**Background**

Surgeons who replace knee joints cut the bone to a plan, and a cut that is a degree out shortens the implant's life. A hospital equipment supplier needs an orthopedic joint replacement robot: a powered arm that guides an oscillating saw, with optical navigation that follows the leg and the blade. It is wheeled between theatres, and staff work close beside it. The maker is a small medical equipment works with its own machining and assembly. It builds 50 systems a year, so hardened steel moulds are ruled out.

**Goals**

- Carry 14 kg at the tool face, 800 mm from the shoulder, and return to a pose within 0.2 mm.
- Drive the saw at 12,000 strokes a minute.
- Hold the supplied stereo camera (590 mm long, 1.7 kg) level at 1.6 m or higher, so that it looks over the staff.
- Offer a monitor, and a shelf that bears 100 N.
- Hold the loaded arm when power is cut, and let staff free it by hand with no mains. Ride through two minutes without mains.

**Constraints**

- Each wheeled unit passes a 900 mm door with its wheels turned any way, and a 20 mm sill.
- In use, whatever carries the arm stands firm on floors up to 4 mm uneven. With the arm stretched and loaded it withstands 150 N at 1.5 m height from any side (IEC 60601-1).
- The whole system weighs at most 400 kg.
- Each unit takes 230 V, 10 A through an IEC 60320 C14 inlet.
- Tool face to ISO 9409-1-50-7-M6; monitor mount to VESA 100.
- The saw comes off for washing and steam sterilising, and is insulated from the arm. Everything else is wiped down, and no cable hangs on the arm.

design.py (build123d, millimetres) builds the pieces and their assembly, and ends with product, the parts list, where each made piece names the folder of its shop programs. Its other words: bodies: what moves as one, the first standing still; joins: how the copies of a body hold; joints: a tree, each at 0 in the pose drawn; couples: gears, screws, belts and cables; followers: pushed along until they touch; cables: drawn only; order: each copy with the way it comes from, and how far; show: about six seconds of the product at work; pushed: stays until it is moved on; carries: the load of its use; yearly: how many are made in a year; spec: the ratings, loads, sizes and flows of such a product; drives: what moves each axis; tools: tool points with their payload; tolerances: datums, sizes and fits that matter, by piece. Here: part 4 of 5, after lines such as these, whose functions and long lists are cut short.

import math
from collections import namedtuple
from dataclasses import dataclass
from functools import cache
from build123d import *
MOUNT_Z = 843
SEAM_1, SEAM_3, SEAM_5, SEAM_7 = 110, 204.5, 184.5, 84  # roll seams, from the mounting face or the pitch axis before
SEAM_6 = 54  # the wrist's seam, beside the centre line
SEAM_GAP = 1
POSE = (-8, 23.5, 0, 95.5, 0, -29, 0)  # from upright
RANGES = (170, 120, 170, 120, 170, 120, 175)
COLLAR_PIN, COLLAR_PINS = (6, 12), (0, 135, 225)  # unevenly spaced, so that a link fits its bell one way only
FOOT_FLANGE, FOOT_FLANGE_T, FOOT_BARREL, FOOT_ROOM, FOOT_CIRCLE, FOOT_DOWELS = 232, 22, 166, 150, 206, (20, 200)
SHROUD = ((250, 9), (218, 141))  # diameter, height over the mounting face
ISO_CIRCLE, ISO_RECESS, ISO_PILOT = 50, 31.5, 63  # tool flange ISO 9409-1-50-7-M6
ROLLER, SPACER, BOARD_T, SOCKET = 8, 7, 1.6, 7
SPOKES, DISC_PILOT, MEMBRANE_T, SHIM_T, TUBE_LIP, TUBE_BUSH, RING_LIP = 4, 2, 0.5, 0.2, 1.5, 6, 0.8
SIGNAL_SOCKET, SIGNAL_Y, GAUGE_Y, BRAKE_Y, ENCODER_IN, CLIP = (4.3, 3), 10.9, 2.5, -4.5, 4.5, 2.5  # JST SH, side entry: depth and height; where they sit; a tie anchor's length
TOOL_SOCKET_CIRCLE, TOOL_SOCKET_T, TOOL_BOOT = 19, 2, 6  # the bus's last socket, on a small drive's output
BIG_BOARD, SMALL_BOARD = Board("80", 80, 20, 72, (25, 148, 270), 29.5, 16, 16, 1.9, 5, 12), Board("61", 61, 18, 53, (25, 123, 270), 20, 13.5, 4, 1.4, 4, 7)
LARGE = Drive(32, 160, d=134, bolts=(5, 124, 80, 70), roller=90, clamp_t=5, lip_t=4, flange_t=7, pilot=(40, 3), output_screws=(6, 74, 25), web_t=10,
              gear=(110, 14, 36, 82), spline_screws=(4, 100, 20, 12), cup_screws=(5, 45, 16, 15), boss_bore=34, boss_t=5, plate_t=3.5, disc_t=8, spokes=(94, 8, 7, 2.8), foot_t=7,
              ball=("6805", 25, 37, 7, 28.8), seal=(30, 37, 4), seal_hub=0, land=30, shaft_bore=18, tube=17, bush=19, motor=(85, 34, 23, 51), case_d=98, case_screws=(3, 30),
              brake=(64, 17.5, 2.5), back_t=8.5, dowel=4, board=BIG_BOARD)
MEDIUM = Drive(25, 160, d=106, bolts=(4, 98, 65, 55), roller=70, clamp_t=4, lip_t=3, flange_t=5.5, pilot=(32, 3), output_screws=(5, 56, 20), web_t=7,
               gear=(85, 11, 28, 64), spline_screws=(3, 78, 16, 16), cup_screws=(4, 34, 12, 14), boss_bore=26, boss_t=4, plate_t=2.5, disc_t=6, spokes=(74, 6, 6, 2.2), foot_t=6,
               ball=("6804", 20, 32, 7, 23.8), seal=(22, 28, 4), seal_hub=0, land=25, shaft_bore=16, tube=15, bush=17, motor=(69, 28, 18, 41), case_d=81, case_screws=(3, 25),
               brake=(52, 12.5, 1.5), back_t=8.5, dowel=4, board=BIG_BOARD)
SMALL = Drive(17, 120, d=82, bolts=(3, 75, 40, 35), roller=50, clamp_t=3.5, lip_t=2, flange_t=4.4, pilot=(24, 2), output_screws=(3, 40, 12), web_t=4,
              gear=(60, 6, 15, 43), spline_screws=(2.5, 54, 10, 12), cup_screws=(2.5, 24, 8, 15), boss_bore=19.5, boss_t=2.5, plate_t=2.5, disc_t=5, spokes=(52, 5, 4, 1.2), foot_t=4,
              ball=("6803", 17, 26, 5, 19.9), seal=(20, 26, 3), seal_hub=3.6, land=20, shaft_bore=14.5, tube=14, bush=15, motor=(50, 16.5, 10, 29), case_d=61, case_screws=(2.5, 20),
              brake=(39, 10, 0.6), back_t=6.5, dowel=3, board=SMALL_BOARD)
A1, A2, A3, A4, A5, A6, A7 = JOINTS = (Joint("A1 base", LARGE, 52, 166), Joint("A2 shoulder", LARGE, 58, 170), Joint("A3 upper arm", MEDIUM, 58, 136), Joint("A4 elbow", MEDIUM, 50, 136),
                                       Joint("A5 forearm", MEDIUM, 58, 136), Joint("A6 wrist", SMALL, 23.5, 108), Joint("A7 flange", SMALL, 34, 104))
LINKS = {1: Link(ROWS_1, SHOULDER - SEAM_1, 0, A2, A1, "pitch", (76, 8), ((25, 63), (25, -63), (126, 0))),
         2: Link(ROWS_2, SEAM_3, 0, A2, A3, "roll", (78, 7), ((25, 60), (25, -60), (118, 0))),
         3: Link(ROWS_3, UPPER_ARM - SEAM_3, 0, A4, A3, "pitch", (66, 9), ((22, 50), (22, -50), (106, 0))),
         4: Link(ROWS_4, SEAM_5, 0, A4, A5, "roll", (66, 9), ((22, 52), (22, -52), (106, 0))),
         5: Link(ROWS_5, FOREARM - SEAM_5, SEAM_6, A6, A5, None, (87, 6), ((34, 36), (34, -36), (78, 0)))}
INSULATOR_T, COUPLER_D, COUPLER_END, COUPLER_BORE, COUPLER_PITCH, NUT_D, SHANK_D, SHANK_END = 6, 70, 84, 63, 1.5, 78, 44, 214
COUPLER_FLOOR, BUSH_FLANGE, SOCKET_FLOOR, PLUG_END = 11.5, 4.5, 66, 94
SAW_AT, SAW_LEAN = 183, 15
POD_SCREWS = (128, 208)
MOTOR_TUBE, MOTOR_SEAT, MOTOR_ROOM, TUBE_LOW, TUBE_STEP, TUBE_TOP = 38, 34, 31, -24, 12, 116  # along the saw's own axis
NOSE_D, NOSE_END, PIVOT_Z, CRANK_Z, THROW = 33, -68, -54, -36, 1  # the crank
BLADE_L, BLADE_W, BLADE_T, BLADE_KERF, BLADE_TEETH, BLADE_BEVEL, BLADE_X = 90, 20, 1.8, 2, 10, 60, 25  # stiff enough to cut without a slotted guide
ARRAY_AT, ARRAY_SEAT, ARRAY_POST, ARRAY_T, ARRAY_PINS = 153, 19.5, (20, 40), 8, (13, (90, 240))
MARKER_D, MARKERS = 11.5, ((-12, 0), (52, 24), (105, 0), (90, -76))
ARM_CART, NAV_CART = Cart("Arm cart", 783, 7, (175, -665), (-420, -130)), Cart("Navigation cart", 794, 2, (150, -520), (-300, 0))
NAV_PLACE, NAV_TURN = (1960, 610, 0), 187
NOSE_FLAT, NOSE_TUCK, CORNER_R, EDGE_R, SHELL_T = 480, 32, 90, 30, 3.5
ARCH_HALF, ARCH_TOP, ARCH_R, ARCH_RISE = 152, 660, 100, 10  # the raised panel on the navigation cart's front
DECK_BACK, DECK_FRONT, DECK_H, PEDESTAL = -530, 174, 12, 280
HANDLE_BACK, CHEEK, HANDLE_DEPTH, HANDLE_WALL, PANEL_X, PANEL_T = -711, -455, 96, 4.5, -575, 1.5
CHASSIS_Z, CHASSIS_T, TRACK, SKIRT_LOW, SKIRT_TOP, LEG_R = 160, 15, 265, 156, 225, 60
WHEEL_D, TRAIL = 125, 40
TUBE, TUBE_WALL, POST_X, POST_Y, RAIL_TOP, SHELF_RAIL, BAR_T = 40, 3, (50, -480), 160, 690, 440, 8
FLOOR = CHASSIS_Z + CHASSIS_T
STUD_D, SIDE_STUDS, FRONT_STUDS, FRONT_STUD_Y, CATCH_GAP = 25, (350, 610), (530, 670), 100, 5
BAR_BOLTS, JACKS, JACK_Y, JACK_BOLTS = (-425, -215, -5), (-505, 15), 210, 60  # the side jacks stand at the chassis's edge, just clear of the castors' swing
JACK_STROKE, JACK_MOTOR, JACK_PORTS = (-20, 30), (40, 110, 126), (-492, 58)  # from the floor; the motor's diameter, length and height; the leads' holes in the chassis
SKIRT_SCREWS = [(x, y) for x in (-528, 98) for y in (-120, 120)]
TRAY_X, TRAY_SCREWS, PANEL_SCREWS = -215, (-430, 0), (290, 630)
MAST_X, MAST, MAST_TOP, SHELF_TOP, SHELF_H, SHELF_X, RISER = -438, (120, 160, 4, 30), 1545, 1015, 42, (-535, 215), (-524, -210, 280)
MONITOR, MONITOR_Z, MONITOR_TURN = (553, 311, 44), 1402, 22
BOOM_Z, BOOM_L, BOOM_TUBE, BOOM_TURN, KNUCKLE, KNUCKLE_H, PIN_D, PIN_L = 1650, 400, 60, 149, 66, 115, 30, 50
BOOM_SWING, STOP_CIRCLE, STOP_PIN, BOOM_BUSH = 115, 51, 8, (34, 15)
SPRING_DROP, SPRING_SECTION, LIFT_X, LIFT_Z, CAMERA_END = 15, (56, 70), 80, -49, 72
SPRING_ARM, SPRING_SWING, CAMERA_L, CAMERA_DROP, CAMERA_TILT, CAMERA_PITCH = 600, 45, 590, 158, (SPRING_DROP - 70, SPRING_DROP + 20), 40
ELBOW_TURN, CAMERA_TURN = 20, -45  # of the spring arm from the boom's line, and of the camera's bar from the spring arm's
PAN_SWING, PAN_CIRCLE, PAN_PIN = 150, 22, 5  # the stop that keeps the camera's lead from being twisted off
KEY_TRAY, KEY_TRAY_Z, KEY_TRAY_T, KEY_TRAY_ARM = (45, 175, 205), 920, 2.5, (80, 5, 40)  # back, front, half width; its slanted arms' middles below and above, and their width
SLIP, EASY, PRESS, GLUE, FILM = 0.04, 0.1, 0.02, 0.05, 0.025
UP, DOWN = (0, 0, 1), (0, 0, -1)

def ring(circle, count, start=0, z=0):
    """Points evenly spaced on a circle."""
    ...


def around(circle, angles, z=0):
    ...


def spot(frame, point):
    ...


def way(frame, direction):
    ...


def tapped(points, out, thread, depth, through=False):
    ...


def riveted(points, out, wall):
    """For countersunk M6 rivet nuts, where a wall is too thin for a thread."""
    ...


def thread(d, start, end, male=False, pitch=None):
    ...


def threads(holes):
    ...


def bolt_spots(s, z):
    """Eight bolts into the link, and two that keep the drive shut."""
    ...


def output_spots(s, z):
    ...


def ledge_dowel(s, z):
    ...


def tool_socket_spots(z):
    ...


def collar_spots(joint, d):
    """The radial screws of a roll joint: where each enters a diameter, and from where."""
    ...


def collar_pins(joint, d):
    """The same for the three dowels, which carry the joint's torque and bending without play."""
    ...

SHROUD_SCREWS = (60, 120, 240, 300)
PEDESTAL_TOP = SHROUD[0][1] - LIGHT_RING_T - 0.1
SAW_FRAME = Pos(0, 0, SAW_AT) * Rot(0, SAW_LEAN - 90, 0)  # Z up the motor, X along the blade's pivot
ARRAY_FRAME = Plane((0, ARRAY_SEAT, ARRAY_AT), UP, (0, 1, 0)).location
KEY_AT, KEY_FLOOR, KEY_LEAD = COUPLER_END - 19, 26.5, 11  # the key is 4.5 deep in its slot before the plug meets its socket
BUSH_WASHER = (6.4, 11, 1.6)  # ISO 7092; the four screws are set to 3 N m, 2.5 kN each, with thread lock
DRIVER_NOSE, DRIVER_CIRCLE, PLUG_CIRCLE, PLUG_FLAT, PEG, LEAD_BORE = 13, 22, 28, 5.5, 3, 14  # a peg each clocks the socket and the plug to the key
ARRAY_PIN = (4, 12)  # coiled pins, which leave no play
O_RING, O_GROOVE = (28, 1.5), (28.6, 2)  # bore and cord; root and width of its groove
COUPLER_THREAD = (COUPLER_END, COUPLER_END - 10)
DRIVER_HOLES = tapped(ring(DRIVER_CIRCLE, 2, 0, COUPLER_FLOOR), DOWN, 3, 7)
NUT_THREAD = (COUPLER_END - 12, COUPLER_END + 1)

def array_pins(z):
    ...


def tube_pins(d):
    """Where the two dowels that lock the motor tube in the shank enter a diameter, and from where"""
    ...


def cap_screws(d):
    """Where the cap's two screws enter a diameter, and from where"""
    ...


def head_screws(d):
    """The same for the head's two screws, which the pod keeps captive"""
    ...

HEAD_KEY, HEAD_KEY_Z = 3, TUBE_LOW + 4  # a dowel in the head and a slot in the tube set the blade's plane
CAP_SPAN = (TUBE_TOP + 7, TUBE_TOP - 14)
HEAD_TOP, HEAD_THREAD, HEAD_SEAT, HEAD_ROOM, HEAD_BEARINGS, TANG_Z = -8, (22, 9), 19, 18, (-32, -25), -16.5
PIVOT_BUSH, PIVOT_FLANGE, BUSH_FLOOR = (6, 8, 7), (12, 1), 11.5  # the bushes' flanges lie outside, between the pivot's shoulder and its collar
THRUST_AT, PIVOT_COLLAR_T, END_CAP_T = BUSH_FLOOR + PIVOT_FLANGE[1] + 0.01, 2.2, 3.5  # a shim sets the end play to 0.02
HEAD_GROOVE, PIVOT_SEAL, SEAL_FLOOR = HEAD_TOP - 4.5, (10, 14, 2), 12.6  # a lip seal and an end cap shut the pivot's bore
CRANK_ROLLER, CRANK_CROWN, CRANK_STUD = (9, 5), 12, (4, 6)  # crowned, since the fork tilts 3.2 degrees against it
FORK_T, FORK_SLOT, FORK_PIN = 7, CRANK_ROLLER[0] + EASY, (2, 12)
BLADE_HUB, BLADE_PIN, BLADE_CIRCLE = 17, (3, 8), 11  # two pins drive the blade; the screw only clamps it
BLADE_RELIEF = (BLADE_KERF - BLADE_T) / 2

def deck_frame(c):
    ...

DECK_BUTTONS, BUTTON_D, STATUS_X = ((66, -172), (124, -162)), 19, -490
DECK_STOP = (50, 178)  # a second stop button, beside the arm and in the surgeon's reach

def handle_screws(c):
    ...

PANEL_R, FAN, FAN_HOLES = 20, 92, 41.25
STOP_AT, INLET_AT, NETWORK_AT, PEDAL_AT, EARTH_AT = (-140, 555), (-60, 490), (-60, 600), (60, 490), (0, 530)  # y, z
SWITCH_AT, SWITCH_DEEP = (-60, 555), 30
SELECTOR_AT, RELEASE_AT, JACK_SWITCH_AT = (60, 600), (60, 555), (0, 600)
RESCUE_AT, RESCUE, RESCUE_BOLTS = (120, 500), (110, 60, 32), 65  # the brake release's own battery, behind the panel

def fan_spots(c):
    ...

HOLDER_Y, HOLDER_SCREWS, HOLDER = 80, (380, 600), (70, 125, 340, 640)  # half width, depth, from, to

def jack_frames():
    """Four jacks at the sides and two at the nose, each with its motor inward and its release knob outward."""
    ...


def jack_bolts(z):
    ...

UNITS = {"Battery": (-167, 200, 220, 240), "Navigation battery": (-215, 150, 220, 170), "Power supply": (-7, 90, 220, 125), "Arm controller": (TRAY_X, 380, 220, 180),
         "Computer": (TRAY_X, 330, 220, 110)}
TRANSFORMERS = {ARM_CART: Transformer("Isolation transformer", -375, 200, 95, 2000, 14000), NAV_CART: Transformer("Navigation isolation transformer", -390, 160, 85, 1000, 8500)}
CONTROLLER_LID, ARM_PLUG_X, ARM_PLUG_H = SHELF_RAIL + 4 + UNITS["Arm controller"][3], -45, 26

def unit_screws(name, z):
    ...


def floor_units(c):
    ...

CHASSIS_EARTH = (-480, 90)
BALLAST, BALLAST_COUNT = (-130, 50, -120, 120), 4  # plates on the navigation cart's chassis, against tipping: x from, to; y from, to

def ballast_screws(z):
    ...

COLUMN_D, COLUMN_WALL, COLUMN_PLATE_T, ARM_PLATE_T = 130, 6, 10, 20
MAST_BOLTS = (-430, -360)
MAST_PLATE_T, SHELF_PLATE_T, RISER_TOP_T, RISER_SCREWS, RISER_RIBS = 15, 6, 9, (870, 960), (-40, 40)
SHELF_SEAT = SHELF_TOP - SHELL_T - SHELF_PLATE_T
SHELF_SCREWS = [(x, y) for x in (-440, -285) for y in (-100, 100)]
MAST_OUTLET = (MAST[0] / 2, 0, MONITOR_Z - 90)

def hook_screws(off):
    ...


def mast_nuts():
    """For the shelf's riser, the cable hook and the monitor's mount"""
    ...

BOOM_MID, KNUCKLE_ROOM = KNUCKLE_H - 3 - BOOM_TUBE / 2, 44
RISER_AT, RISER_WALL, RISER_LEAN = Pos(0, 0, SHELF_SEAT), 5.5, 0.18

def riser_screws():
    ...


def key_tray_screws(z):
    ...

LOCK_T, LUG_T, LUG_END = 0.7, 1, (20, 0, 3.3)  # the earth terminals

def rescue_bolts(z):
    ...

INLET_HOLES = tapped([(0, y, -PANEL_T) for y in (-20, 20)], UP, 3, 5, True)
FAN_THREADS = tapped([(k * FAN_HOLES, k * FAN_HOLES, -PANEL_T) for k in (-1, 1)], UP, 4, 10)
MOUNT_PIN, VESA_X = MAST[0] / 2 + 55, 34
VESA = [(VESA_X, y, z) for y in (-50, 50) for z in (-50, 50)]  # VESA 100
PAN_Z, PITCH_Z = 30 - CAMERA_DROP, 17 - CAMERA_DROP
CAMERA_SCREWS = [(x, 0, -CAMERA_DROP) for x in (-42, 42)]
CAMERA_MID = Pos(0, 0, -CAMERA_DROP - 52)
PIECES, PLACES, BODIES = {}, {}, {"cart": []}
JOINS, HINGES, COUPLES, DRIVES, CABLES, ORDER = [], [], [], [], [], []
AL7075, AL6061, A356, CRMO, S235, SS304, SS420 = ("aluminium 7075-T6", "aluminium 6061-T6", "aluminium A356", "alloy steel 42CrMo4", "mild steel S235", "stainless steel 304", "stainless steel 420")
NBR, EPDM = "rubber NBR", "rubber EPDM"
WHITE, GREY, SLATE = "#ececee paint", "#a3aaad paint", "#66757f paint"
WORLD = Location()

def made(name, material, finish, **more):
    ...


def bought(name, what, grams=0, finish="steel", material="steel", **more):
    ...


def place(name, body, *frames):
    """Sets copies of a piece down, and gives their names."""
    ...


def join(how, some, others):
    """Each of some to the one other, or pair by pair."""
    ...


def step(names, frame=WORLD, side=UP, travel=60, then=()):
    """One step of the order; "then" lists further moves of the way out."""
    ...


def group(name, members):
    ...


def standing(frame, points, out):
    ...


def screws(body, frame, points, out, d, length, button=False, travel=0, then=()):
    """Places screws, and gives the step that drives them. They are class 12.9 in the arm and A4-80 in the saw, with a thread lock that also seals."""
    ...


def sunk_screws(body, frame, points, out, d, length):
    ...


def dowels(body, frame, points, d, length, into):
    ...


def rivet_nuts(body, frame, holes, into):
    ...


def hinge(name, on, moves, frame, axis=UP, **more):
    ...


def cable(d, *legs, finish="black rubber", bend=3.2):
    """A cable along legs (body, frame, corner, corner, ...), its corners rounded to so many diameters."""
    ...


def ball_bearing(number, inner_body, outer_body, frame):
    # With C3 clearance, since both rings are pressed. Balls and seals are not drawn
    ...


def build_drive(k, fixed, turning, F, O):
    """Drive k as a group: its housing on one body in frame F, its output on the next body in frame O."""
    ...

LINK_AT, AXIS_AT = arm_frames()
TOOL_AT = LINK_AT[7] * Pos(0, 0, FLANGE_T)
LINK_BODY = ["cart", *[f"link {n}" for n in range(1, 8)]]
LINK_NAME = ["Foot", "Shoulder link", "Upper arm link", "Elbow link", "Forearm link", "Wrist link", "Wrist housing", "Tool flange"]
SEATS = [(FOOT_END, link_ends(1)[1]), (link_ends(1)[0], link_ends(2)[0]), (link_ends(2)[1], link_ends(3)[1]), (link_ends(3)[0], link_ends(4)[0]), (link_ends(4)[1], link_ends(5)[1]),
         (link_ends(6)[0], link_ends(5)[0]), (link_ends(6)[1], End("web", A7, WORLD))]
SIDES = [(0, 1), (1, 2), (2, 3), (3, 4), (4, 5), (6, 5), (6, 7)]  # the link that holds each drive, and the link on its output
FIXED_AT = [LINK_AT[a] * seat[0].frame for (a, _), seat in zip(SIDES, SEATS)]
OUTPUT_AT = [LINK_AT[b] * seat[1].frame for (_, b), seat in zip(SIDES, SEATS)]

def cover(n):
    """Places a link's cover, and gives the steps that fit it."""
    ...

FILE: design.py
def build_arm():
    links = [place(made(name, *((A356, WHITE) if n < 7 else (AL7075, "nickel"))), LINK_BODY[n], LINK_AT[n]) for n, name in enumerate(LINK_NAME)]
    base = LINK_AT[0]
    collar = place(made("Foot collar", EPDM, "grey rubber"), "cart", base * Pos(0, 0, PEDESTAL_TOP))
    join("glue", collar, ["Arm cart deck-1"])
    ORDER.extend([step(links[0]), screws("cart", base, ring(FOOT_CIRCLE, 4, 45, FOOT_FLANGE_T), UP, 10, 40), step(collar, travel=130),
                  step(place(made("Light ring", "acrylic", "#6fb0f0 plastic"), "cart", base), travel=130)])  # a clear blue ring without lamps
    for k, (joint, (a, b), F, O) in enumerate(zip(JOINTS, SIDES, FIXED_AT, OUTPUT_AT)):
        s, fixed, turning = joint.drive, LINK_BODY[a], LINK_BODY[b]
        hinge(joint.name, LINK_BODY[k], LINK_BODY[k + 1], AXIS_AT[k], (0, 1, 0) if k % 2 else UP, range=[-RANGES[k] - POSE[k], RANGES[k] - POSE[k]])  # the controller keeps the arm off the cart
        drive = build_drive(k, fixed, turning, F, O)
        seat = [dowels(fixed, F, ledge_dowel(s, s.z_ledge - 4), s.dowel, 2 * s.dowel, links[a]), step(drive, F, UP, 110), screws(fixed, F, bolt_spots(s, s.z_brim)[:8], UP, s.bolts[0], s.bolts[2])]
        belled = SEATS[k][1].kind == "collar"
        hood = place(made(f"Bell {s.size}", AL7075, "aluminium"), turning, O) if belled else links[b]
        lip = place(bought(f"Seam seal {s.size}", f"FKM lip seal ring {s.d} x {s.d + 3} x 3", 3, "black rubber", "rubber FKM"), turning, O * Pos(0, 0, 1.5 - joint.reach))
        join("press", lip, hood)
        fasten = screws(turning, O, output_spots(s, s.web_t), UP, s.output_screws[0], s.output_screws[2])
        if joint is A6:
            ORDER.append(step(lip, O, DOWN, 20))
            wrist, wrist_screws = [step(links[a]), *seat], fasten
            continue
        if joint is A7:  # its leads are plugged in on the bench, and reach A6's board through the open cover
            socket = bought("Tool socket", "keyed blind-mate socket, two poles 15 A and four signal poles, moulded on to its leads with a strain relief", 4, "black plastic", "PPSU")
            seat += [step(place(socket, turning, TOOL_AT), O), screws(turning, O, tool_socket_spots(s.pilot[1] + TOOL_SOCKET_T), UP, 2, 6)]
            seat = [step(group("wrist", [*wrist, *seat, *cover(6)]), OUTPUT_AT[k - 1], DOWN, 40), wrist_screws]
        ORDER.extend([*seat, step(group(joint.name + " hood", [step(hood), step(lip, O, DOWN, 20)]), O, UP, 150), fasten])
        if belled:
            band = place(made(f"Joint band {s.size}", SS304, "stainless steel", flexible=True), turning, O * Pos(0, 0, SEAM_GAP / 2 + 0.2 - joint.reach) * Rot(0, 0, 0 if joint is A3 else 180))
            join("glue", band, links[b])  # transfer tape, so that it peels off for service
            pin, spots = bought("Collar dowel", "hardened pull dowel pin ISO 8735 {} x {}".format(*COLLAR_PIN), 2), collar_pins(joint, joint.rim - 2.6 - 2 * COLLAR_PIN[1])
            pins = [place(pin, turning, *standing(O, [at], out))[0] for at, out in spots]
            for piece in (links[b], hood):
                join("press", pins, piece)
            ORDER.extend([step(links[b], O, UP, 90), *[step([name], O, out, 15) for name, (_, out) in zip(pins, spots)],
                          *[sunk_screws(turning, O, [at], out, 5, 12) for at, out in collar_spots(joint, joint.rim - 2)], {"put": band, "in_place": "wound"}])
    ORDER.extend(s for n in LINKS for s in cover(n))
    ORDER.extend(step(place(made("Foot shroud", "PA12", WHITE), "cart", side), side, (0, 1, 0), 130) for side in (base, base * Rot(0, 0, 180)))
    ORDER.extend(screws("cart", base, [at], out, 4, 12, True, 25) for at, out in zip(around(SHROUD[0][0] - 8, SHROUD_SCREWS, 16), around(2, SHROUD_SCREWS)))


def build_array(body, shank):
    """It is fitted and calibrated once, and stays on the saw for washing."""
    A, top = TOOL_AT * ARRAY_FRAME, ARRAY_POST[1] + ARRAY_T
    post, plate = place(made("Array post", AL6061, "aluminium"), body, A), place(made("Array plate", AL6061, "aluminium"), body, A * Pos(0, 0, ARRAY_POST[1]))
    sphere = bought("Marker sphere", f"sterile reflective marker sphere {MARKER_D} mm on an M3 post", 1.5, "grey plastic", "ABS", threads=[thread(3, (0, 0, 0), (0, 0, -6), True)])
    pin = bought("Array pin", "stainless coiled spring pin ISO 8750 {} x {}".format(*ARRAY_PIN), 0.8, "stainless steel", SS420)
    lower, upper = (place(pin, body, *standing(A, array_pins(z - ARRAY_PIN[1] / 2), UP)) for z in (0, ARRAY_POST[1]))
    for pins, piece in ((lower, shank), (lower + upper, post), (upper, plate)):
        join("press", pins, piece)
    ORDER.extend([*[step(names, A, UP, 15) for names in (lower, post, upper, plate)], screws(body, A, [(0, 0, top)], UP, 5, 55),
                  step(place(sphere, body, *standing(A, [(*p, top) for p in MARKERS], UP)), A, UP, 10)])


def build_saw():
    T, body = TOOL_AT, LINK_BODY[7]
    W = T * SAW_FRAME
    P = W * Plane((0, 0, PIVOT_Z), DOWN, (1, 0, 0)).location
    on_axis = lambda span: [(0, 0, z) for z in span]
    across = lambda frame, at, out, d, length, into: dowels(body, frame * Plane(at, z_dir=out).location, [(0, 0, 0)], d, length, into)
    insulator = place(made("Insulator", "phenolic laminate", "#d8d2c0 plastic"), body, T)
    sleeves = place(made("Insulating bush", "phenolic laminate", "#d8d2c0 plastic"), body, *standing(T, ring(ISO_CIRCLE, 4, 45, COUPLER_FLOOR), UP))
    rest = bought("Bush washer", "small stainless washer ISO 7092 {} x {} x {}".format(*BUSH_WASHER), 0.8, "stainless steel", SS304)
    rests = place(rest, body, *standing(T, ring(ISO_CIRCLE, 4, 45, COUPLER_FLOOR + BUSH_FLANGE), UP))
    locator = place(bought("Ceramic pin", "zirconia dowel pin 6 x 18", 3, "white plastic", "ceramic"), body, *standing(T, ring(ISO_CIRCLE, 1, 0, COUPLER_FLOOR - 18), UP))
    coupler = place(made("Coupler", AL7075, "aluminium", threads=[thread(COUPLER_D, *on_axis(COUPLER_THREAD), True, COUPLER_PITCH)]), body, T)
    driver = place(bought("Saw driver", "potted, isolated brushless driver 48 V 12 A with 24 V logic input, CAN, its end resistor and a floating socket", 90, "blackened steel", "aluminium",
                          threads=threads(DRIVER_HOLES)), body, T)
    plug = place(bought("Saw plug", "sealed, sterilisable, keyed 12-way blind-mate plug 15 A", 12, "black plastic", "PPSU"), body, T)
    nut = place(made("Coupler nut", SS304, "stainless steel", threads=[thread(COUPLER_D, *on_axis(NUT_THREAD), False, COUPLER_PITCH)]), body, T)
    shank, tube = place(made("Saw shank", AL7075, "aluminium"), body, T), place(made("Motor tube", AL6061, WHITE), body, W)
    cap, head = place(made("Motor cap", AL6061, WHITE, threads=[thread(12, *on_axis(CAP_SPAN), False, 1)]), body, W), place(made("Saw head", SS304, "stainless steel"), body, W)
    motor = "sterilisable brushless motor 28 x 90, 48 V 200 W 12000 rpm, with Hall encoder"
    stator = place(bought("Saw motor", motor, 240, threads=[thread(HEAD_THREAD[0], *on_axis((HEAD_TOP, HEAD_TOP - 7)), True, 1)]), body, W)
    rotor = place(bought("Saw motor rotor", motor, 70), "saw rotor", W)
    eccentric = place(made("Eccentric", SS420, "stainless steel"), "saw rotor", W)
    lower, upper = (ball_bearing("6800", "saw rotor", body, W * Pos(0, 0, z)) for z in HEAD_BEARINGS)
    follower = bought("Crank bearing", "needle cam follower {} x {}, crowned, on a hardened stud 4, 2 kN".format(*CRANK_ROLLER), 3, material="bearing steel 100Cr6")
    roller = place(follower, "saw rotor", W * Pos(THROW, 0, CRANK_Z))
    far = P * Rot(180, 0, 0)
    bushes = place(bought("Pivot bush", "PTFE-lined stainless flanged bush {} x {} x {}, flange {} x {}".format(*PIVOT_BUSH, *PIVOT_FLANGE), 1.6, "stainless steel", SS304), body, P, far)
    shim = place(bought("Pivot shim", f"stainless shim ring DIN 988 3 x 6 x {SHIM_T}, picked from a set", 0.03, "stainless steel", SS304), "saw blade", far)
    collar = place(made("Pivot collar", SS420, "stainless steel"), "saw blade", far * Pos(0, 0, THRUST_AT))
    rubber = lambda name, what, *frames: place(bought(name, what + " EPDM", 0.3, "black rubber", "rubber EPDM"), body, *frames)
    seal, bung = rubber("Pivot seal", "shaft seal {} x {} x {}".format(*PIVOT_SEAL), P), rubber("Pivot end cap", f"sealing end cap {PIVOT_SEAL[1]} x {END_CAP_T}", far)
    rings = rubber("Saw O-ring", "O-ring {} x {}".format(*O_RING), *[W * Pos(0, 0, z + O_GROOVE[1] / 2) for z in (HEAD_GROOVE, CAP_SPAN[1] + 2)])
    fork, pivot = place(made("Fork", SS420, "stainless steel"), "saw blade", P * Rot(0, 0, 180)), place(made("Blade pivot", SS420, "stainless steel"), "saw blade", P)
    cross = place(bought("Fork pin", "stainless coiled spring pin ISO 8750 {} x {}".format(*FORK_PIN), 0.3, "stainless steel", SS420), "saw blade", W * Pos(0, 0, PIVOT_Z - FORK_PIN[1] / 2))
    pins = place(bought("Blade pin", "hardened stainless dowel pin ISO 8734 {} x {}".format(*BLADE_PIN), 0.4, "stainless steel", SS420), "saw blade", *standing(P, ring(BLADE_CIRCLE, 2, 0, BLADE_X - 5), UP))
    blade = place(made("Saw blade", SS420, "stainless steel"), "saw blade", P * Pos(0, 0, BLADE_X - BLADE_RELIEF))
    washer = place(made("Blade washer", SS304, "stainless steel"), "saw blade", P * Pos(0, 0, BLADE_X + BLADE_T))
    trigger = place(bought("Trigger button", "sterilisable push switch 12 mm IP68 with a seal under its bezel", 5, threads=[thread(12, *on_axis((0, -14)), True, 1)]), body, W * Pos(0, 0, CAP_SPAN[0]))
    join("press", [lower[0], upper[0], *roller], eccentric)
    join("press", [lower[1], upper[1], *bushes, *seal, *bung], head)
    join("press", fork + cross + pins, pivot)
    join("glue", tube + plug + locator, shank + shank + coupler)  # on the tube an elastic sealant; two dowels take the load
    for k in range(6):  # down beside the motor: the trigger's pair outermost, between them three phases and the Hall lead
        y = 1.3 * (k - 2.5)
        x = -math.sqrt((MOTOR_ROOM / 2 - 0.75) ** 2 - y ** 2)
        start = TUBE_TOP - 7 if k in (0, 5) else HEAD_TOP + 90
        cable(1.2, (body, W, (-3, y, start), (-3, y, HEAD_TOP + 100), (x, y, HEAD_TOP + 100), (x, y, x * math.tan(math.radians(SAW_LEAN)))), (body, T, (0, y, PLUG_END)), finish="red plastic")
    crank = group("saw crank", [step(eccentric), step(upper, W), step(lower, W, DOWN), step(roller, W, DOWN)])
    # While the pivot is pressed in, a tube through the far bore backs the fork; that bush goes in afterwards. The head runs in silicone grease.
    gearing = group("saw head", [step(head), step(fork, W), step(bushes[:1], P), step(seal, P), step(pivot, P), step(cross, W), step(bushes[1:], far), step(shim, far), step(collar, far),
                                 sunk_screws("saw blade", far, [(0, 0, THRUST_AT + PIVOT_COLLAR_T)], UP, 3, 8), step(bung, far), step(pins, P),
                                 step(rings[:1], W, UP, 10), across(W, (MOTOR_SEAT / 2 - 5.1, 0, HEAD_KEY_Z), (1, 0, 0), HEAD_KEY, 5, head), step(crank, W), step(stator + rotor, W)])
    lid = group("saw cap", [step(cap), step(trigger, W), step(rings[1:], W, DOWN, 10)])
    locks = [across(W, at, out, 4, 6, shank) for at, out in tube_pins(MOTOR_ROOM)]
    join("press", [lock["put"][0] for lock in locks], tube)
    saw = group("saw", [step(shank), step(nut, T, UP, 160), step(tube, W), *locks, step(gearing, W, DOWN, 130), *[screws(body, W, [at], out, 2.5, 4) for at, out in head_screws(MOTOR_SEAT - GLUE)],
                        step(plug, T, DOWN), step(lid, W), *[sunk_screws(body, W, [at], out, 3, 8) for at, out in cap_screws(MOTOR_TUBE)]])
    socket = group("coupler", [step(coupler), step(locator, T, DOWN), step(sleeves, T, UP, 90), step(rests, T, UP, 90), step(driver, T, UP, 90), screws(body, T, ring(DRIVER_CIRCLE, 2, 0, 6.7), DOWN, 3, 10),
                               across(T, (0, COUPLER_D / 2 - 8.1, KEY_AT), (0, 1, 0), 4, 8, coupler)])
    ORDER.extend([step(insulator, T), step(socket, T), screws(body, T, ring(ISO_CIRCLE, 4, 45, COUPLER_FLOOR + BUSH_FLANGE + BUSH_WASHER[2]), UP, 6, 25), step(saw, T)])
    build_array(body, shank)
    for name, side, way_out in (("Saw shell left", 1, (SHANK_D / 2 + 2, [(-90, 0, 0)])), ("Saw shell right", -1, ())):
        ORDER.extend([step(place(made(name, "PA12", "white plastic"), body, T), T, (0, side, 0), *way_out),
                      screws(body, T, [(0, side * (SHANK_D / 2 + 3), z) for z in POD_SCREWS], (0, side, 0), 3, 8, travel=55)])
    ORDER.extend([step(blade, P, UP, 5), step(washer, P, UP, 5), screws("saw blade", P, [(0, 0, BLADE_X + BLADE_T + 2)], UP, 5, 10)])  # the blade's screw has a locking patch
    hinge("saw motor", body, "saw rotor", W)
    hinge("saw blade", body, "saw blade", P, range=[-3.5, 3.5])
    DRIVES.append({"joint": "saw motor", "by": stator + rotor, "rated": 0.12, "peak": 0.35, "speed": 72000})


THIN_LEAD, BESIDE = 2.6, 4  # the thin lead, and its distance from the thick one


def bus_in(k, thin):
    """The leg that ends in a board's outward socket."""
    s = JOINTS[k].drive
    end = s.board.mouth + SOCKET
    points = [(-end - 12, SIGNAL_Y, s.z_bus + 1.5), (-end + (SOCKET - SIGNAL_SOCKET[0]) / 2, SIGNAL_Y, s.z_bus + 1.5)] if thin else [(-end, 0, s.z_bus)]
    return LINK_BODY[SIDES[k][0]], FIXED_AT[k], *points


def bus_out(k, thin):
    """The legs from a board's inward socket through the centre tube, where the thin lead winds round the thick one."""
    s, (fixed, turning) = JOINTS[k].drive, (LINK_BODY[n] for n in SIDES[k])
    if not thin:
        return (fixed, FIXED_AT[k], (s.board.mouth, 0, s.z_bus), (-1.5, 0, s.z_bus)), (turning, OUTPUT_AT[k], (0, 0, -3))
    x = way(FIXED_AT[k].inverse() * OUTPUT_AT[k], (1, 0, 0))
    twist = [around(2 * BESIDE, [90 + math.degrees(math.atan2(x.Y, x.X)) * j / 4], s.z_back * (1 - j / 4))[0] for j in range(4)]
    start = [(s.board.mouth + (SOCKET - SIGNAL_SOCKET[0]) / 2, SIGNAL_Y, s.z_bus + 1.5), (9, SIGNAL_Y, s.z_bus + 1.5), (0, BESIDE, s.z_bus + 1.5)]
    return (fixed, FIXED_AT[k], *start, *twist), (turning, OUTPUT_AT[k], (0, BESIDE, 0))


def bus_end(thin):
    """The legs from A7's board to the tool socket. The two leads lie in a loose turn round each other, which is their slack."""
    body, frame, *start = bus_out(6, thin)[0]
    (circle, first), boot = (2 * BESIDE, 90) if thin else (BESIDE, 270), SMALL.pilot[1] - TOOL_BOOT
    turn = [around(circle, [first + 45 * j], SMALL.z_back + (boot - SMALL.z_back) * j / 9)[0] for j in range(9)]
    last = spot(OUTPUT_AT[6].inverse() * frame, turn[-1])
    return (body, frame, *start[:2 + thin], *turn[:-1]), (LINK_BODY[7], OUTPUT_AT[6], last, (last.X, last.Y, boot))


def wire_arm(thin):
    """One of the bus's two leads: the 48 V cores, or the thin one with 24 V, CAN and the brakes' lines."""
    y, wide, narrow = (BESIDE, THIN_LEAD, 2) if thin else (0, BIG_BOARD.bus, SMALL_BOARD.bus)
    inside = lambda n, *points: (LINK_BODY[n], LINK_AT[n], *[(x, y, z) for x, z in points])
    over = lambda joint: -joint.drive.z_bus - joint.reach
    behind = lambda n: LINKS[n].length + LINKS[n].roll.reach + MEDIUM.z_bus
    backward = lambda legs: [(*leg[:2], *leg[:1:-1]) for leg in legs[::-1]]
    riser = [(ARM_PLUG_X, CONTROLLER_LID + ARM_PLUG_H), (ARM_PLUG_X, 660), (-25, 685), (-25, 740), (-44, 800), (-44, spot(FIXED_AT[0], (0, 0, LARGE.z_bus)).Z)]
    cable(wide, ("cart", WORLD, *[(x, y, z) for x, z in riser]), bus_in(0, thin))
    cable(wide, *bus_out(0, thin), inside(1, (160, 0), (95, over(A2))), bus_in(1, thin))
    cable(wide, *bus_out(1, thin), inside(2, (0, 84), (78, 84), (behind(2), 48)), bus_in(2, thin))
    cable(wide, *bus_out(2, thin), inside(3, (120, 0), (72, over(A4))), bus_in(3, thin))
    cable(wide, *bus_out(3, thin), inside(4, (0, 73), (68, 73), (behind(4), 44)), bus_in(4, thin))
    cable(narrow, *bus_out(4, thin), inside(5, (136, 0), (112, 62), (66, 76), (44, 93), (0, 93)), *backward(bus_out(5, thin)))
    across = -44 if thin else -38
    cable(narrow, *backward([bus_in(5, thin)]), (LINK_BODY[6], LINK_AT[6], (-SIGNAL_Y * thin, across, SEAM_6 + A6.reach + SMALL.z_bus), (SEAM_7 + A7.reach + SMALL.z_bus, across, SIGNAL_Y * thin)), bus_in(6, thin))
    cable(narrow, *bus_end(thin))


def build_frame(c, C, body):
    """The welded frame as a group, and the catch sockets on each side."""
    catches = {}
    steel = lambda name, *frames: place(made(name, S235, "dark grey paint"), body, *[C * f for f in frames])
    sides = [Pos(0, y, 0) for y in (-POST_Y, POST_Y)]
    bars = steel("Foot bar", *[f * Pos(0, 0, FLOOR) for f in sides])
    fronts = steel("Front post", *[f * Pos(POST_X[0], 0, 0) * Rot(0, 0, turn) for f, turn in zip(sides, (180, 0))])
    rears = [post for f, side in zip(sides, ("right", "left")) for post in steel(f"{c.name} {side} rear post", f * Pos(POST_X[1], 0, 0))]
    rails = lambda name, z: steel(name, *[f * Pos(0, 0, z - TUBE / 2) * Rot(0, 90, 0) for f in sides])
    lows, tops = rails("Tray rail", SHELF_RAIL), rails(c.name + " top rail", RAIL_TOP)
    crosses = steel("Cross rail", *[Pos(x, 0, z) * Rot(90, 0, 0) for x, z in ((POST_X[0], FRONT_STUDS[0]), (POST_X[0], FRONT_STUDS[1]), (POST_X[1], FRONT_STUDS[1]))])
    for posts in (fronts, rears):
        join("weld", bars + lows + tops, posts)
    for cross, posts in zip(crosses, (fronts, fronts, rears)):
        join("weld", posts, [cross])
    members = [step(crosses[:1]), step(fronts[:1], C, (0, -1, 0)), step(fronts[1:], C, (0, 1, 0)), step(bars, C, DOWN), step(rears), step(lows, travel=450), step(tops, travel=220), step(crosses[1:], travel=220)]
    for y, front, rear, low in zip((-POST_Y, POST_Y), fronts, rears, lows):
        out = Vector(0, y, 0).normalized()
        sockets = place(bought("Catch socket", "rubber socket for a ball stud of 7, in a hole of 12", 1, "black rubber", "rubber EPDM"), body,
                        *standing(C, [Vector(POST_X[0], y, z) + out * TUBE / 2 for z in SIDE_STUDS], out))
        join("press", sockets, [front])
        members += [step(sockets, C, out, 10), *rivet_nuts(body, C, riveted([(POST_X[1] - TUBE / 2, y, z) for z in PANEL_SCREWS], (-1, 0, 0), TUBE_WALL), [rear]),
                    *rivet_nuts(body, C, riveted([(x, y, SHELF_RAIL) for x in TRAY_SCREWS], UP, TUBE_WALL), [low])]
        catches[round(out.Y)] = sockets
    if c is ARM_CART:
        plate, column = steel("Column plate", Pos(0, 0, RAIL_TOP)), steel("Column", Pos(0, 0, RAIL_TOP + COLUMN_PLATE_T))
        seat = steel("Arm plate", Pos(0, 0, MOUNT_Z - ARM_PLATE_T))
        join("weld", tops + crosses[1:2] + column, plate)
        join("weld", seat, column)
        members += [step(plate), step(column), step(seat), dowels(body, C, around(FOOT_CIRCLE, FOOT_DOWELS, MOUNT_Z - 8), 6, 16, seat)]
    return group(c.name + " frame", members), catches


def build_castors(c, C, body):
    what = "twin-wheel medical swivel castor 125 mm, M12 stem, 110 kg, with brake"
    for x in c.castors:
        for y in (-TRACK, TRACK):
            name = f"{c.name.lower()} {'front' if x > 0 else 'rear'} {'left' if y > 0 else 'right'}"
            at = C * Pos(x, y, 0) * Rot(0, 0, 0 if c is ARM_CART else 180)
            axle = at * Pos(-TRAIL, 0, WHEEL_D / 2) * Rot(90, 0, 0)
            parts = (place(bought("Castor stem", what, 200, threads=[thread(12, (0, 0, CHASSIS_Z), (0, 0, CHASSIS_Z + 18), True)]), body, at)
                     + place(bought("Castor fork", what, 600, "#8d9498 plastic", "PA6"), name + " castor", at) + place(bought("Castor wheel", what, 600, "#c4c6c4 plastic", "PA6"), name + " wheel", axle))
            hinge(name + " castor", body, name + " castor", at * Pos(0, 0, 140))
            hinge(name + " wheel", name + " castor", name + " wheel", axle)
            ORDER.append(step(parts, C, DOWN))


def hex_spacers(body, frame, points, out, length):
    name = bought(f"Hex spacer M6x{length}", f"steel hex spacer M6 x {length}, male and female", length * 0.6, "zinc steel",
                  threads=[thread(6, (0, 0, 0), (0, 0, -12), True), thread(6, (0, 0, length), (0, 0, length - 14))])
    return step(place(name, body, *standing(frame, points, out)), frame, out, 20)


def nutted(name, body, frame, d, wall):
    """A round part through a panel, and its nut."""
    PIECES[name]["threads"] = [thread(d, (0, 0, 0), (0, 0, -12), True, 1)]
    nut = bought(f"Panel nut M{d}", f"panel nut M{d} x 1", round(d * d / 100, 1), threads=[thread(d, (0, 0, 0), (0, 0, 4), False, 1)])
    return [step(place(name, body, frame), frame), step(place(nut, body, frame * Pos(0, 0, -wall - 4)), frame, DOWN)]


def bolted(body, frame, points, grip):
    """M6 button screws through a panel, and their nuts."""
    nuts = place(bought("Nut M6", "ISO4032 M6"), body, *standing(frame, [Vector(p) - Vector(0, 0, grip) for p in points], DOWN))
    return [screws(body, frame, points, UP, 6, 12, True), step(nuts, frame, DOWN, 20)]


EARTHS = Plane((PANEL_X, *EARTH_AT), UP, (1, 0, 0)).location, Pos(*CHASSIS_EARTH, FLOOR) * Rot(0, 0, -90)


def earth_terminal(body, frame):
    washer, lug = bought("Lock washer M6", "serrated lock washer DIN 6798 M6", 0.5), bought("Earth lug", "crimped earth ring lug M6", 2, "brass", "brass")
    return [step(place(name, body, frame), frame, UP, 15) for name in (washer, lug)]


STOP_BUTTON = ("Emergency stop button", "emergency stop switch 22 mm, two channels", 60, "#d03028 plastic", "PA6")


def build_panel(c, C, body):
    """The rear panel with what sits in it, as a group."""
    face = lambda at: C * Plane((PANEL_X - PANEL_T, *at), UP, (-1, 0, 0)).location
    inlet = bought("Mains inlet", "IEC C14 mains inlet 230 V 10 A with filter, fuses and two-pole switch", 150, "black plastic", "PA6 V0", threads=threads(INLET_HOLES))
    fan = bought("Fan", "fan 92 x 25, 24 V 2 W", 90, "black plastic", "PBT", threads=threads(FAN_THREADS))
    members = [step(place(made(c.name + " rear panel", "steel DC01", GREY), body, C)), step(place(inlet, body, face(INLET_AT)), C, (1, 0, 0)),
               screws(body, face(INLET_AT), [(0, -20, 0), (0, 20, 0)], UP, 3, 6),
               *nutted(bought("Network socket", "sealed RJ45 panel socket with plug", 30, "grey plastic", "PA6"), body, face(NETWORK_AT), 22, PANEL_T),
               *nutted(bought("Power switch", "latching two-pole push switch 22 mm, 24 V 2 A", 30), body, face(SWITCH_AT), 22, PANEL_T)]
    stud, nut = bolted(body, face(EARTH_AT), [(0, 0, 0)], PANEL_T + LOCK_T + LUG_T)
    members += [stud, *earth_terminal(body, C * EARTHS[0]), nut]
    for at in fan_spots(c):
        members += [step(place(fan, body, face(at)), C, (1, 0, 0)), screws(body, face(at), [(k * FAN_HOLES, k * FAN_HOLES, 0) for k in (-1, 1)], UP, 4, 10)]
    if c is ARM_CART:
        members += nutted(bought(*STOP_BUTTON), body, face(STOP_AT), 22, PANEL_T)
        members += nutted(bought("Pedal socket", "sealed 6-way panel socket with plug", 30, "grey plastic", "PA6"), body, face(PEDAL_AT), 22, PANEL_T)
        members += nutted(bought("Axis selector", "sealed rotary switch 22 mm, off and seven ways, 24 V 1 A", 40, "black plastic", "PA6"), body, face(SELECTOR_AT), 22, PANEL_T)
        members += nutted(bought("Brake release button", "shrouded hold-to-run two-pole push switch 22 mm, 24 V 2 A", 35, "#e8c020 plastic", "PA6"), body, face(RELEASE_AT), 22, PANEL_T)
        members += nutted(bought("Jack switch", "key switch 22 mm, up and down, sprung to off, 24 V 2 A", 50, "black plastic", "PA6"), body, face(JACK_SWITCH_AT), 22, PANEL_T)
        rescue = bought("Rescue battery", "NiMH battery 24 V 0.8 Ah with 1 A fuse, trickle charger and self-test", 330, "dark grey plastic", "ABS")
        members += [step(place(rescue, body, face(RESCUE_AT)), C, (1, 0, 0)), *bolted(body, face(RESCUE_AT), rescue_bolts(0), PANEL_T + 2)]
    else:
        members.append(step(place(made("Cable holder", "steel DC01", SLATE), body, C * Pos(PANEL_X - PANEL_T, HOLDER_Y, 0)), C, (-1, 0, 0)))
        members += bolted(body, face((HOLDER_Y, 0)), [(z, 0, PANEL_T) for z in HOLDER_SCREWS], 2 * PANEL_T)
    return group(c.name + " rear panel", members)


UNIT_DATA = {"Battery": ("uninterruptible supply 230 V 2000 VA 1600 W with high-rate lead battery 48 V 9 Ah, charger, fused output and remote-off input", 17500),
             "Navigation battery": ("uninterruptible supply 230 V 1000 VA with lead battery 24 V 9 Ah, charger, fused output and remote-off input", 11000),
             "Power supply": ("medical power supply 230 V to 48 V 21 A 1000 W and 24 V 8 A", 2600),
             "Computer": ("medical planning computer 230 V 250 W with 24 V and PoE outputs", 6500),
             "Arm controller": ("robot controller 48 V 30 A with two-channel timed safety relay, contactors, 20 A breaker, braking resistors, a brake rail and six current-sensing jack outputs", 14000)}


def build_jacks(body, chassis):
    """The key switch, while it is held, runs three side jacks down to their end switches, which are set to lift the cart 10 off its castors.
    The left rear jack follows, and then the nose pair, each until its motor's current shows that it bears 300 N, so that all six stand on an uneven floor. They draw up in the reverse order.

    Without power, a pull on the knob under the skirt uncouples a jack's worm: it lets the cart down against a damper, and a spring draws it in"""
    jack = "electric lifting foot: self-locking screw actuator 24 V 1.5 A with adjustable end switches, hand release and rigid rubber-soled pad 100, stroke 50, pushes 1.2 kN, holds 5 kN"
    for k, at in enumerate(jack_frames(), 1):
        pair = place(bought("Jack body", jack, 1100), body, at) + place(bought("Jack spindle", jack, 500), f"jack {k}", at)
        hinge(f"jack {k}", body, f"jack {k}", at * Pos(0, 0, 95), type="slide", range=list(JACK_STROKE))
        DRIVES.append({"joint": f"jack {k}", "by": pair, "rated": 1200, "peak": 1500, "speed": 6, "brake": True})
        ORDER.append(step(pair, side=DOWN))
    grommets = place(bought("Chassis grommet", "push-in rubber sleeve grommet for a hole of 24", 4, "black rubber", "rubber EPDM"), body, *[Pos(x, 0, FLOOR) for x in JACK_PORTS])
    join("press", grommets, chassis)
    ORDER.extend([screws(body, WORLD, jack_bolts(CHASSIS_Z - 8), DOWN, 8, 20), step(grommets)])


def shell(c, C, body, name, finish, frame, studs, side):
    """Places a shell, and gives the steps that cement its studs to it."""
    skin_piece = place(made(f"{c.name} {name}", "ABS", finish), body, frame)
    join("glue", studs, skin_piece)
    return [step(skin_piece), step(studs, C, -Vector(side), 130)]

def build_cart(c, C, body):
    """All but its sides and back. Gives the catch sockets on each side."""
    def unit(name, z):
        return [step(place(bought(name, *UNIT_DATA[name], "dark grey paint"), body, C * Pos(UNITS[name][0], 0, z)), C, (0, 1, 0) if z > FLOOR else UP, 400),
                screws(body, C, unit_screws(name, z + 2), UP, 6, 16 if z > FLOOR else 10)]

    def rail_screws(places, z, out, d, length, travel):
        return [screws(body, C, [(x, y, z) for x in places], out, d, length, travel=travel, then=[(0, y, 0)]) for y in (-POST_Y, POST_Y)]

    chassis = place(made(c.name + " chassis", S235, "dark grey paint"), body, C * Pos(0, 0, CHASSIS_Z))
    ORDER.append(step(chassis))
    if c is ARM_CART:
        build_jacks(body, chassis)
    build_castors(c, C, body)
    if c is NAV_CART:
        ballast = place(made("Ballast plate", S235, "dark grey paint"), body, *[C * Pos(0, 0, FLOOR + k * CHASSIS_T) for k in range(BALLAST_COUNT)])
        ORDER.extend([*[step([name]) for name in ballast], screws(body, C, ballast_screws(FLOOR + BALLAST_COUNT * CHASSIS_T), UP, 8, 70)])
    seats = [(x, y, SKIRT_TOP + SHELL_T) for x, y in SKIRT_SCREWS]
    toroid = TRANSFORMERS[c]
    transformer = bought(toroid.name, f"medical toroidal isolation transformer 230 V {toroid.rating} VA with inrush limiter and thermal fuse", toroid.grams, "black plastic")
    ORDER.extend([step(place(transformer, body, C * Pos(toroid.x, 0, FLOOR))), screws(body, C, [(toroid.x, 0, FLOOR + 66)], UP, 8, 80),
                  *[s for name in floor_units(c) for s in unit(name, FLOOR)], *earth_terminal(body, C * EARTHS[1]), screws(body, C * EARTHS[1], [(0, 0, LOCK_T + LUG_T)], UP, 6, 10),
                  hex_spacers(body, C, [(x, y, FLOOR) for x, y in SKIRT_SCREWS], UP, SKIRT_TOP - FLOOR), step(place(made(c.name + " skirt", "ABS", SLATE), body, C), travel=220),
                  step(place(bought("Skirt washer", "large washer ISO 7093 6.4 x 18 x 1.6", 2.8, "zinc steel"), body, *standing(C, seats, UP))),
                  screws(body, C * Pos(0, 0, 1.6), seats, UP, 6, 12, True)])
    frame, sockets = build_frame(c, C, body)
    ORDER.extend([step(frame, travel=200), *rail_screws(BAR_BOLTS, FLOOR + BAR_T, UP, 10, 20, 90)])
    plate = place(made("Tray", S235, "zinc steel"), body, C * Pos(0, 0, SHELF_RAIL))
    grommet = place(bought("Grommet", "push-in rubber grommet for a hole of 32", 4, "black rubber", "rubber EPDM"), body, C * Pos(0, 0, SHELF_RAIL + 4))
    join("press", grommet, plate)
    tray = group(c.name + " tray", [step(plate), step(grommet), *rivet_nuts(body, C, riveted(unit_screws("Computer", SHELF_RAIL + 4), UP, 4), plate),
                                    *unit("Arm controller" if c is ARM_CART else "Computer", SHELF_RAIL + 4)])
    spots = [(y, z) for y in (-FRONT_STUD_Y, FRONT_STUD_Y) for z in FRONT_STUDS]
    kind = lambda z: made("Arch stud" if c is NAV_CART and z < ARCH_TOP else "Front stud", "ABS", "white plastic")
    studs = [name for y, z in spots for name in place(kind(z), body, *standing(C, [(POST_X[0] + TUBE / 2, y, z)], (1, 0, 0)))]
    ORDER.extend([step(group(c.name + " front", shell(c, C, body, "front shell", WHITE, C, studs, (1, 0, 0))), C, (1, 0, 0), 200), screws(body, C, [(POST_X[0] + TUBE / 2 - TUBE_WALL, *p) for p in spots], (-1, 0, 0), 6, 16, travel=260),
                  step(tray, C, UP, 14, [(0, 450, 0)]), *rail_screws(TRAY_SCREWS, SHELF_RAIL + 4, UP, 6, 16, 20)])
    if c is NAV_CART:
        build_mast(C, body)
    D = C * deck_frame(c)
    handle = place(made(c.name + " handle", A356, GREY), body, D)
    ORDER.extend([step(handle, C, (-1, 0, 0)), screws(body, C, [p + Vector(TUBE_WALL, 0, 0) for p in handle_screws(c)], (1, 0, 0), 8, 16, travel=58)])
    studs = [name for x, end in zip(c.studs, ("rear", "front")) for name in place(made(f"{c.name} {end} deck stud", "ABS", "white plastic"), body, *[C * Pos(x, y, RAIL_TOP) for y in (-POST_Y, POST_Y)])]
    deck = shell(c, C, body, "deck", GREY, D, studs, UP)
    if c is ARM_CART:
        for x, y in DECK_BUTTONS:
            deck += nutted(bought("Deck button", "sealed push switch 19 mm", 20), body, D * Pos(x, y, DECK_H), BUTTON_D, SHELL_T)
        deck += nutted(bought(*STOP_BUTTON), body, D * Pos(*DECK_STOP, DECK_H), 22, SHELL_T)
        status = place(bought("Status panel", "self-adhesive membrane status panel 24 V", 15, "#c4dcf4 plastic", "PET"), body, D * Pos(STATUS_X, 0, DECK_H))
        join("glue", status, deck[0]["put"])
        deck.append(step(status, D))
    ORDER.extend([step(group(c.name + " deck", deck), travel=1100), *rail_screws(c.studs, RAIL_TOP - TUBE_WALL, DOWN, 6, 16, 60)])
    return sockets


def close_cart(c, C, body, sockets):
    """The side shells and the rear panel, once all leads inside are plugged in."""
    for name, side in (("left shell", 1), ("right shell", -1)):
        # Two screws behind the rear panel and two catches at the front hold a side shell.
        out, at = Vector(0, side, 0), lambda x, off: [(x, side * (POST_Y + TUBE / 2 + off), z) for z in SIDE_STUDS]
        fronts = standing(C, at(POST_X[0], CATCH_GAP), out)
        studs = place(made("Side stud", "ABS", "white plastic"), body, *standing(C, at(POST_X[1], 0), out)) + place(made("Catch stud", "ABS", "white plastic"), body, *fronts)
        balls = place(bought("Ball stud", "ball stud 7, M6 x 14", 7, "zinc steel", threads=[thread(6, (0, 0, 0), (0, 0, 14), True)]), body, *fronts)
        join("snap", balls, sockets[side])
        ORDER.extend([step(group(f"{c.name} {name}", [*shell(c, C, body, name, WHITE, C, studs, out), step(balls, C, -out, 20)]), C, out, 160),
                      screws(body, C, at(POST_X[1], -TUBE_WALL), -out, 6, 16, travel=94, then=[(-200, 0, 0)])])
    at = lambda x: [(x, y, z) for y in (-POST_Y, POST_Y) for z in PANEL_SCREWS]
    ORDER.append(hex_spacers(body, C, at(POST_X[1] - TUBE / 2), (-1, 0, 0), POST_X[1] - TUBE // 2 - PANEL_X))
    ORDER.extend([step(build_panel(c, C, body), C, (-1, 0, 0), 250), screws(body, C, at(PANEL_X - PANEL_T), (-1, 0, 0), 6, 12, True)])


def build_mast(C, body):
    M = C * Pos(MAST_X, 0, 0)
    foot, mast = place(made("Mast foot", AL6061, WHITE), body, C * Pos(0, 0, RAIL_TOP)), place(made("Mast", AL6061, WHITE), body, M)
    cap, post = place(made("Mast cap", AL6061, WHITE), body, M * Pos(0, 0, MAST_TOP)), place(made("Boom post", AL6061, GREY), body, M * Pos(0, 0, BOOM_Z))
    join("weld", mast + cap + post, foot + mast + cap)
    pin = place(bought("Stop pin", "hardened dowel pin ISO 8734 8 x 30", 12, material="bearing steel 100Cr6"), body, *standing(M, around(STOP_CIRCLE, [180], BOOM_Z - 23), UP))
    join("press", pin, post)
    ORDER.extend([step(group("mast", [step(foot), step(mast), step(cap), step(post), step(pin), *rivet_nuts(body, M, mast_nuts(), mast)]), travel=150),
                  screws(body, C, [(x, y, RAIL_TOP - TUBE_WALL) for x in MAST_BOLTS for y in (-POST_Y, POST_Y)], DOWN, 8, 16, travel=89)])


NAV_AT = Pos(NAV_PLACE) * Rot(0, 0, NAV_TURN)
MONITOR_AT = NAV_AT * Pos(MAST_X + MOUNT_PIN, 0, MONITOR_Z) * Rot(0, 0, MONITOR_TURN)
BOOM_AT = NAV_AT * Pos(MAST_X, 0, BOOM_Z) * Rot(0, 0, BOOM_TURN)


def build_console(C, body):
    """Shelf, monitor, boom and camera."""
    riser, plate = place(made("Shelf riser", A356, SLATE), body, C * RISER_AT), place(made("Shelf plate", AL6061, "aluminium"), body, C * RISER_AT)
    shelf = place(made("Shelf", "ABS", "#c3c8c9 paint"), body, C)
    keys = place(bought("Keyboard", "sealed wireless medical keyboard with touch pad", 700, "white plastic", "silicone"), body, C * Pos(40, 0, SHELF_TOP))
    join("glue", shelf, plate)  # an elastic adhesive
    mouse = place(bought("Mouse", "sealed wireless medical mouse", 100, "black plastic", "silicone"), body, C * Pos(-130, 45, SHELF_TOP))
    tray, hook = place(made("Keyboard tray", "steel DC01", "black paint"), body, C), place(bought("Cable hook", "two-pronged cable hook", 15, "white plastic", "PA6"), body, C * Pos(MAST_X, 0, 0))
    join("rests", keys + mouse, shelf)
    table = group("shelf", [step(riser), step(plate), sunk_screws(body, C, [(x, y, SHELF_SEAT + SHELF_PLATE_T) for x, y in SHELF_SCREWS], UP, 6, 16), step(shelf),
                            step(tray, side=DOWN), screws(body, C, key_tray_screws(SHELF_SEAT - KEY_TRAY_T), DOWN, 4, 8)])
    grommet = place(bought("Mast grommet", "push-in rubber grommet for a hole of 20", 2, "black rubber", "rubber EPDM"), body, *standing(C * Pos(MAST_X, 0, 0), [MAST_OUTLET], (1, 0, 0)))
    join("press", grommet, ["Mast-1"])
    slope = math.radians(NAV_CART.slope)
    seats = C * deck_frame(NAV_CART) * Pos((MAST_X - DECK_H * math.sin(slope)) / math.cos(slope), 0, DECK_H), C * Pos(MAST_X, 0, SHELF_TOP)
    collars = place(made("Mast collar", EPDM, "grey rubber"), body, *seats)
    join("glue", collars, ["Navigation cart deck-1"] + shelf)
    ORDER.extend([step(collars[:1], travel=950), step(table, travel=950), sunk_screws(body, C * RISER_AT, riser_screws(), (-1, 0, 0), 6, 40), step(collars[1:], travel=750),
                  step(keys + mouse), step(grommet, C, (1, 0, 0), 10),
                  step(hook, C, (0, 1, 0), 10), screws(body, C * Pos(MAST_X, 0, 0), hook_screws(4), (0, 1, 0), 6, 20, True, 60)])

    mount, display, M = "VESA 100 swivel mount with friction hinge", "25 inch medical monitor 24 V 45 W", C * Pos(MAST_X, 0, MONITOR_Z)
    pair = place(bought("Monitor mount clamp", mount, 500, WHITE, "aluminium"), body, M) + place(bought("Monitor mount head", mount, 250, WHITE, "aluminium"), "monitor", MONITOR_AT)
    monitor = (place(bought("Monitor", display, 5500, "white plastic", "ABS", threads=threads(tapped(VESA, (-1, 0, 0), 4, 9))), "monitor", MONITOR_AT)
               + place(bought("Monitor screen", display, 1000, "#2c3036 plastic", "glass"), "monitor", MONITOR_AT))
    hinge("monitor swivel", body, "monitor", MONITOR_AT, range=[-35 - MONITOR_TURN, 35 - MONITOR_TURN], holds_by=pair)
    ORDER.append(step(group("monitor", [step(monitor), step(pair, MONITOR_AT, (-1, 0, 0)), screws("monitor", MONITOR_AT, [(x - 3, y, z) for x, y, z in VESA], (-1, 0, 0), 4, 10)]), C, (1, 0, 0), 100))
    ORDER.extend(screws(body, M, [(15, side * (MAST[1] / 2 + 4), z) for z in (-22, 22)], (0, side, 0), 6, 20, True) for side in (1, -1))

    elbow = BOOM_AT * Pos(BOOM_L, 0, 0)
    ends = [BOOM_AT, elbow * Rot(0, 0, 180)]
    knuckles, boom = place(made("Boom knuckle", AL6061, WHITE), "boom", *ends), place(made("Boom", AL6061, WHITE), "boom", BOOM_AT * Pos(0, 0, BOOM_MID) * Rot(0, 90, 0))
    washer, clip = bought("Thrust washer", "PTFE-faced thrust washer 30 x 42 x 1", 5), bought("Circlip", "circlip DIN 471 30 x 1.5, spring clip", 3, "blackened steel", "spring steel", flexible=True)
    washers, tops = (place(washer, body, BOOM_AT * Pos(0, 0, z)) + place(washer, "spring arm head", elbow * Pos(0, 0, z)) for z in (0, PIN_L + 1))
    bush = bought("Boom bush", "PTFE-lined plain bush 30 x 34 x 15", 22)
    low_bushes, top_bushes = (place(bush, "boom", *[end * Pos(0, 0, z) for end in ends]) for z in (0, PIN_L - BOOM_BUSH[1]))
    clips = place(clip, body, BOOM_AT * Pos(0, 0, PIN_L + 1.25)) + place(clip, "spring arm head", elbow * Pos(0, 0, PIN_L + 1))
    # The brake screws have a brass tip and a locking patch
    brakes = place(bought("Brake screw", "ISO4026 M8x16"), "boom", *[f for end in ends for f in standing(end, [((PIN_D - 0.06) / 2 + 16, 0, PIN_L / 2)], (1, 0, 0))])
    plugs = place(bought("Knuckle plug", "ribbed plastic tube plug 44 mm", 6, "white plastic", "LDPE"), "boom", *[end * Pos(0, 0, KNUCKLE_H) for end in ends])
    join("weld", knuckles, boom)
    join("press", plugs + low_bushes + top_bushes, knuckles)
    root = elbow * Rot(0, 0, ELBOW_TURN)
    lift = root * Pos(LIFT_X, 0, LIFT_Z) * Rot(0, SPRING_DROP, 0)
    tip = lift * Pos(SPRING_ARM, 0, 0) * Rot(0, -SPRING_DROP, 0)
    pan = tip * Rot(0, 0, CAMERA_TURN)
    arm = f"medical spring arm {SPRING_ARM} mm for 1 to 4 kg, wired, with friction brakes and end stops"
    parts = (("Spring arm head", 500, root), ("Spring arm", 2400, lift), ("Spring arm end", 300, tip), ("Camera swivel", 200, pan), ("Camera cradle", 50, pan))
    head, beam, end, swivel, cradle = (place(bought(name, arm, grams, WHITE, "aluminium"), name.lower(), frame) for name, grams, frame in parts)
    tracker = "infrared stereo tracking camera 850 nm 60 Hz, PoE"
    camera = (place(bought("Tracking camera", tracker, 1400, "#dfe2e4 plastic", "ABS", threads=threads(tapped(CAMERA_SCREWS, UP, 4, 8))), "camera cradle", pan)
              + place(bought("Camera lens hood", tracker, 150, "black plastic", "PC"), "camera cradle", *[pan * CAMERA_MID * Rot(0, turn, 0) for turn in (0, 180)]))
    hinge("boom swivel", body, "boom", BOOM_AT, range=[180 - BOOM_TURN - BOOM_SWING, 180 - BOOM_TURN + BOOM_SWING], holds_by=[brakes[0], "Boom post-1"])
    hinge("boom elbow", "boom", "spring arm head", elbow, range=[-BOOM_SWING - ELBOW_TURN, BOOM_SWING - ELBOW_TURN], holds_by=brakes[1:] + head)
    hinge("boom lift", "spring arm head", "spring arm", lift, (0, 1, 0), range=[-SPRING_SWING - SPRING_DROP, SPRING_SWING - SPRING_DROP], holds_by=head + beam)
    hinge("camera tilt", "spring arm", "spring arm end", tip, (0, 1, 0), range=list(CAMERA_TILT), holds_by=beam + end)
    hinge("camera pan", "spring arm end", "camera swivel", tip * Pos(0, 0, -80), range=[-PAN_SWING - CAMERA_TURN, PAN_SWING - CAMERA_TURN], holds_by=end + swivel)
    hinge("camera pitch", "camera swivel", "camera cradle", pan * Pos(0, 0, PITCH_Z), (1, 0, 0), range=[-CAMERA_PITCH, CAMERA_PITCH], holds_by=swivel + cradle)
    cable(4, ("camera cradle", pan, (22, 0, PITCH_Z), (37, 0, PITCH_Z), (37, 72, PITCH_Z), (37, 72, -CAMERA_DROP - 52), (37, 50, -CAMERA_DROP - 52)), finish="white plastic")
    ORDER.append(step(washers[:1]))
    ORDER.extend([step(group("boom", [step(boom), *[step([k], f, (-1, 0, 0)) for k, f in zip(knuckles, ends)], step(low_bushes, side=DOWN), step(top_bushes, travel=90)]), travel=80),
                  step(washers[1:], side=DOWN), step(head + beam + end + swivel + cradle, side=DOWN, travel=80), step(tops, travel=80),
                  step(clips, travel=80), *[step([b], f, (1, 0, 0), 25) for b, f in zip(brakes, ends)], step(plugs), step(camera, side=DOWN),
                  screws("camera cradle", pan, [(x, y, z + 4) for x, y, z in CAMERA_SCREWS], UP, 4, 10)])
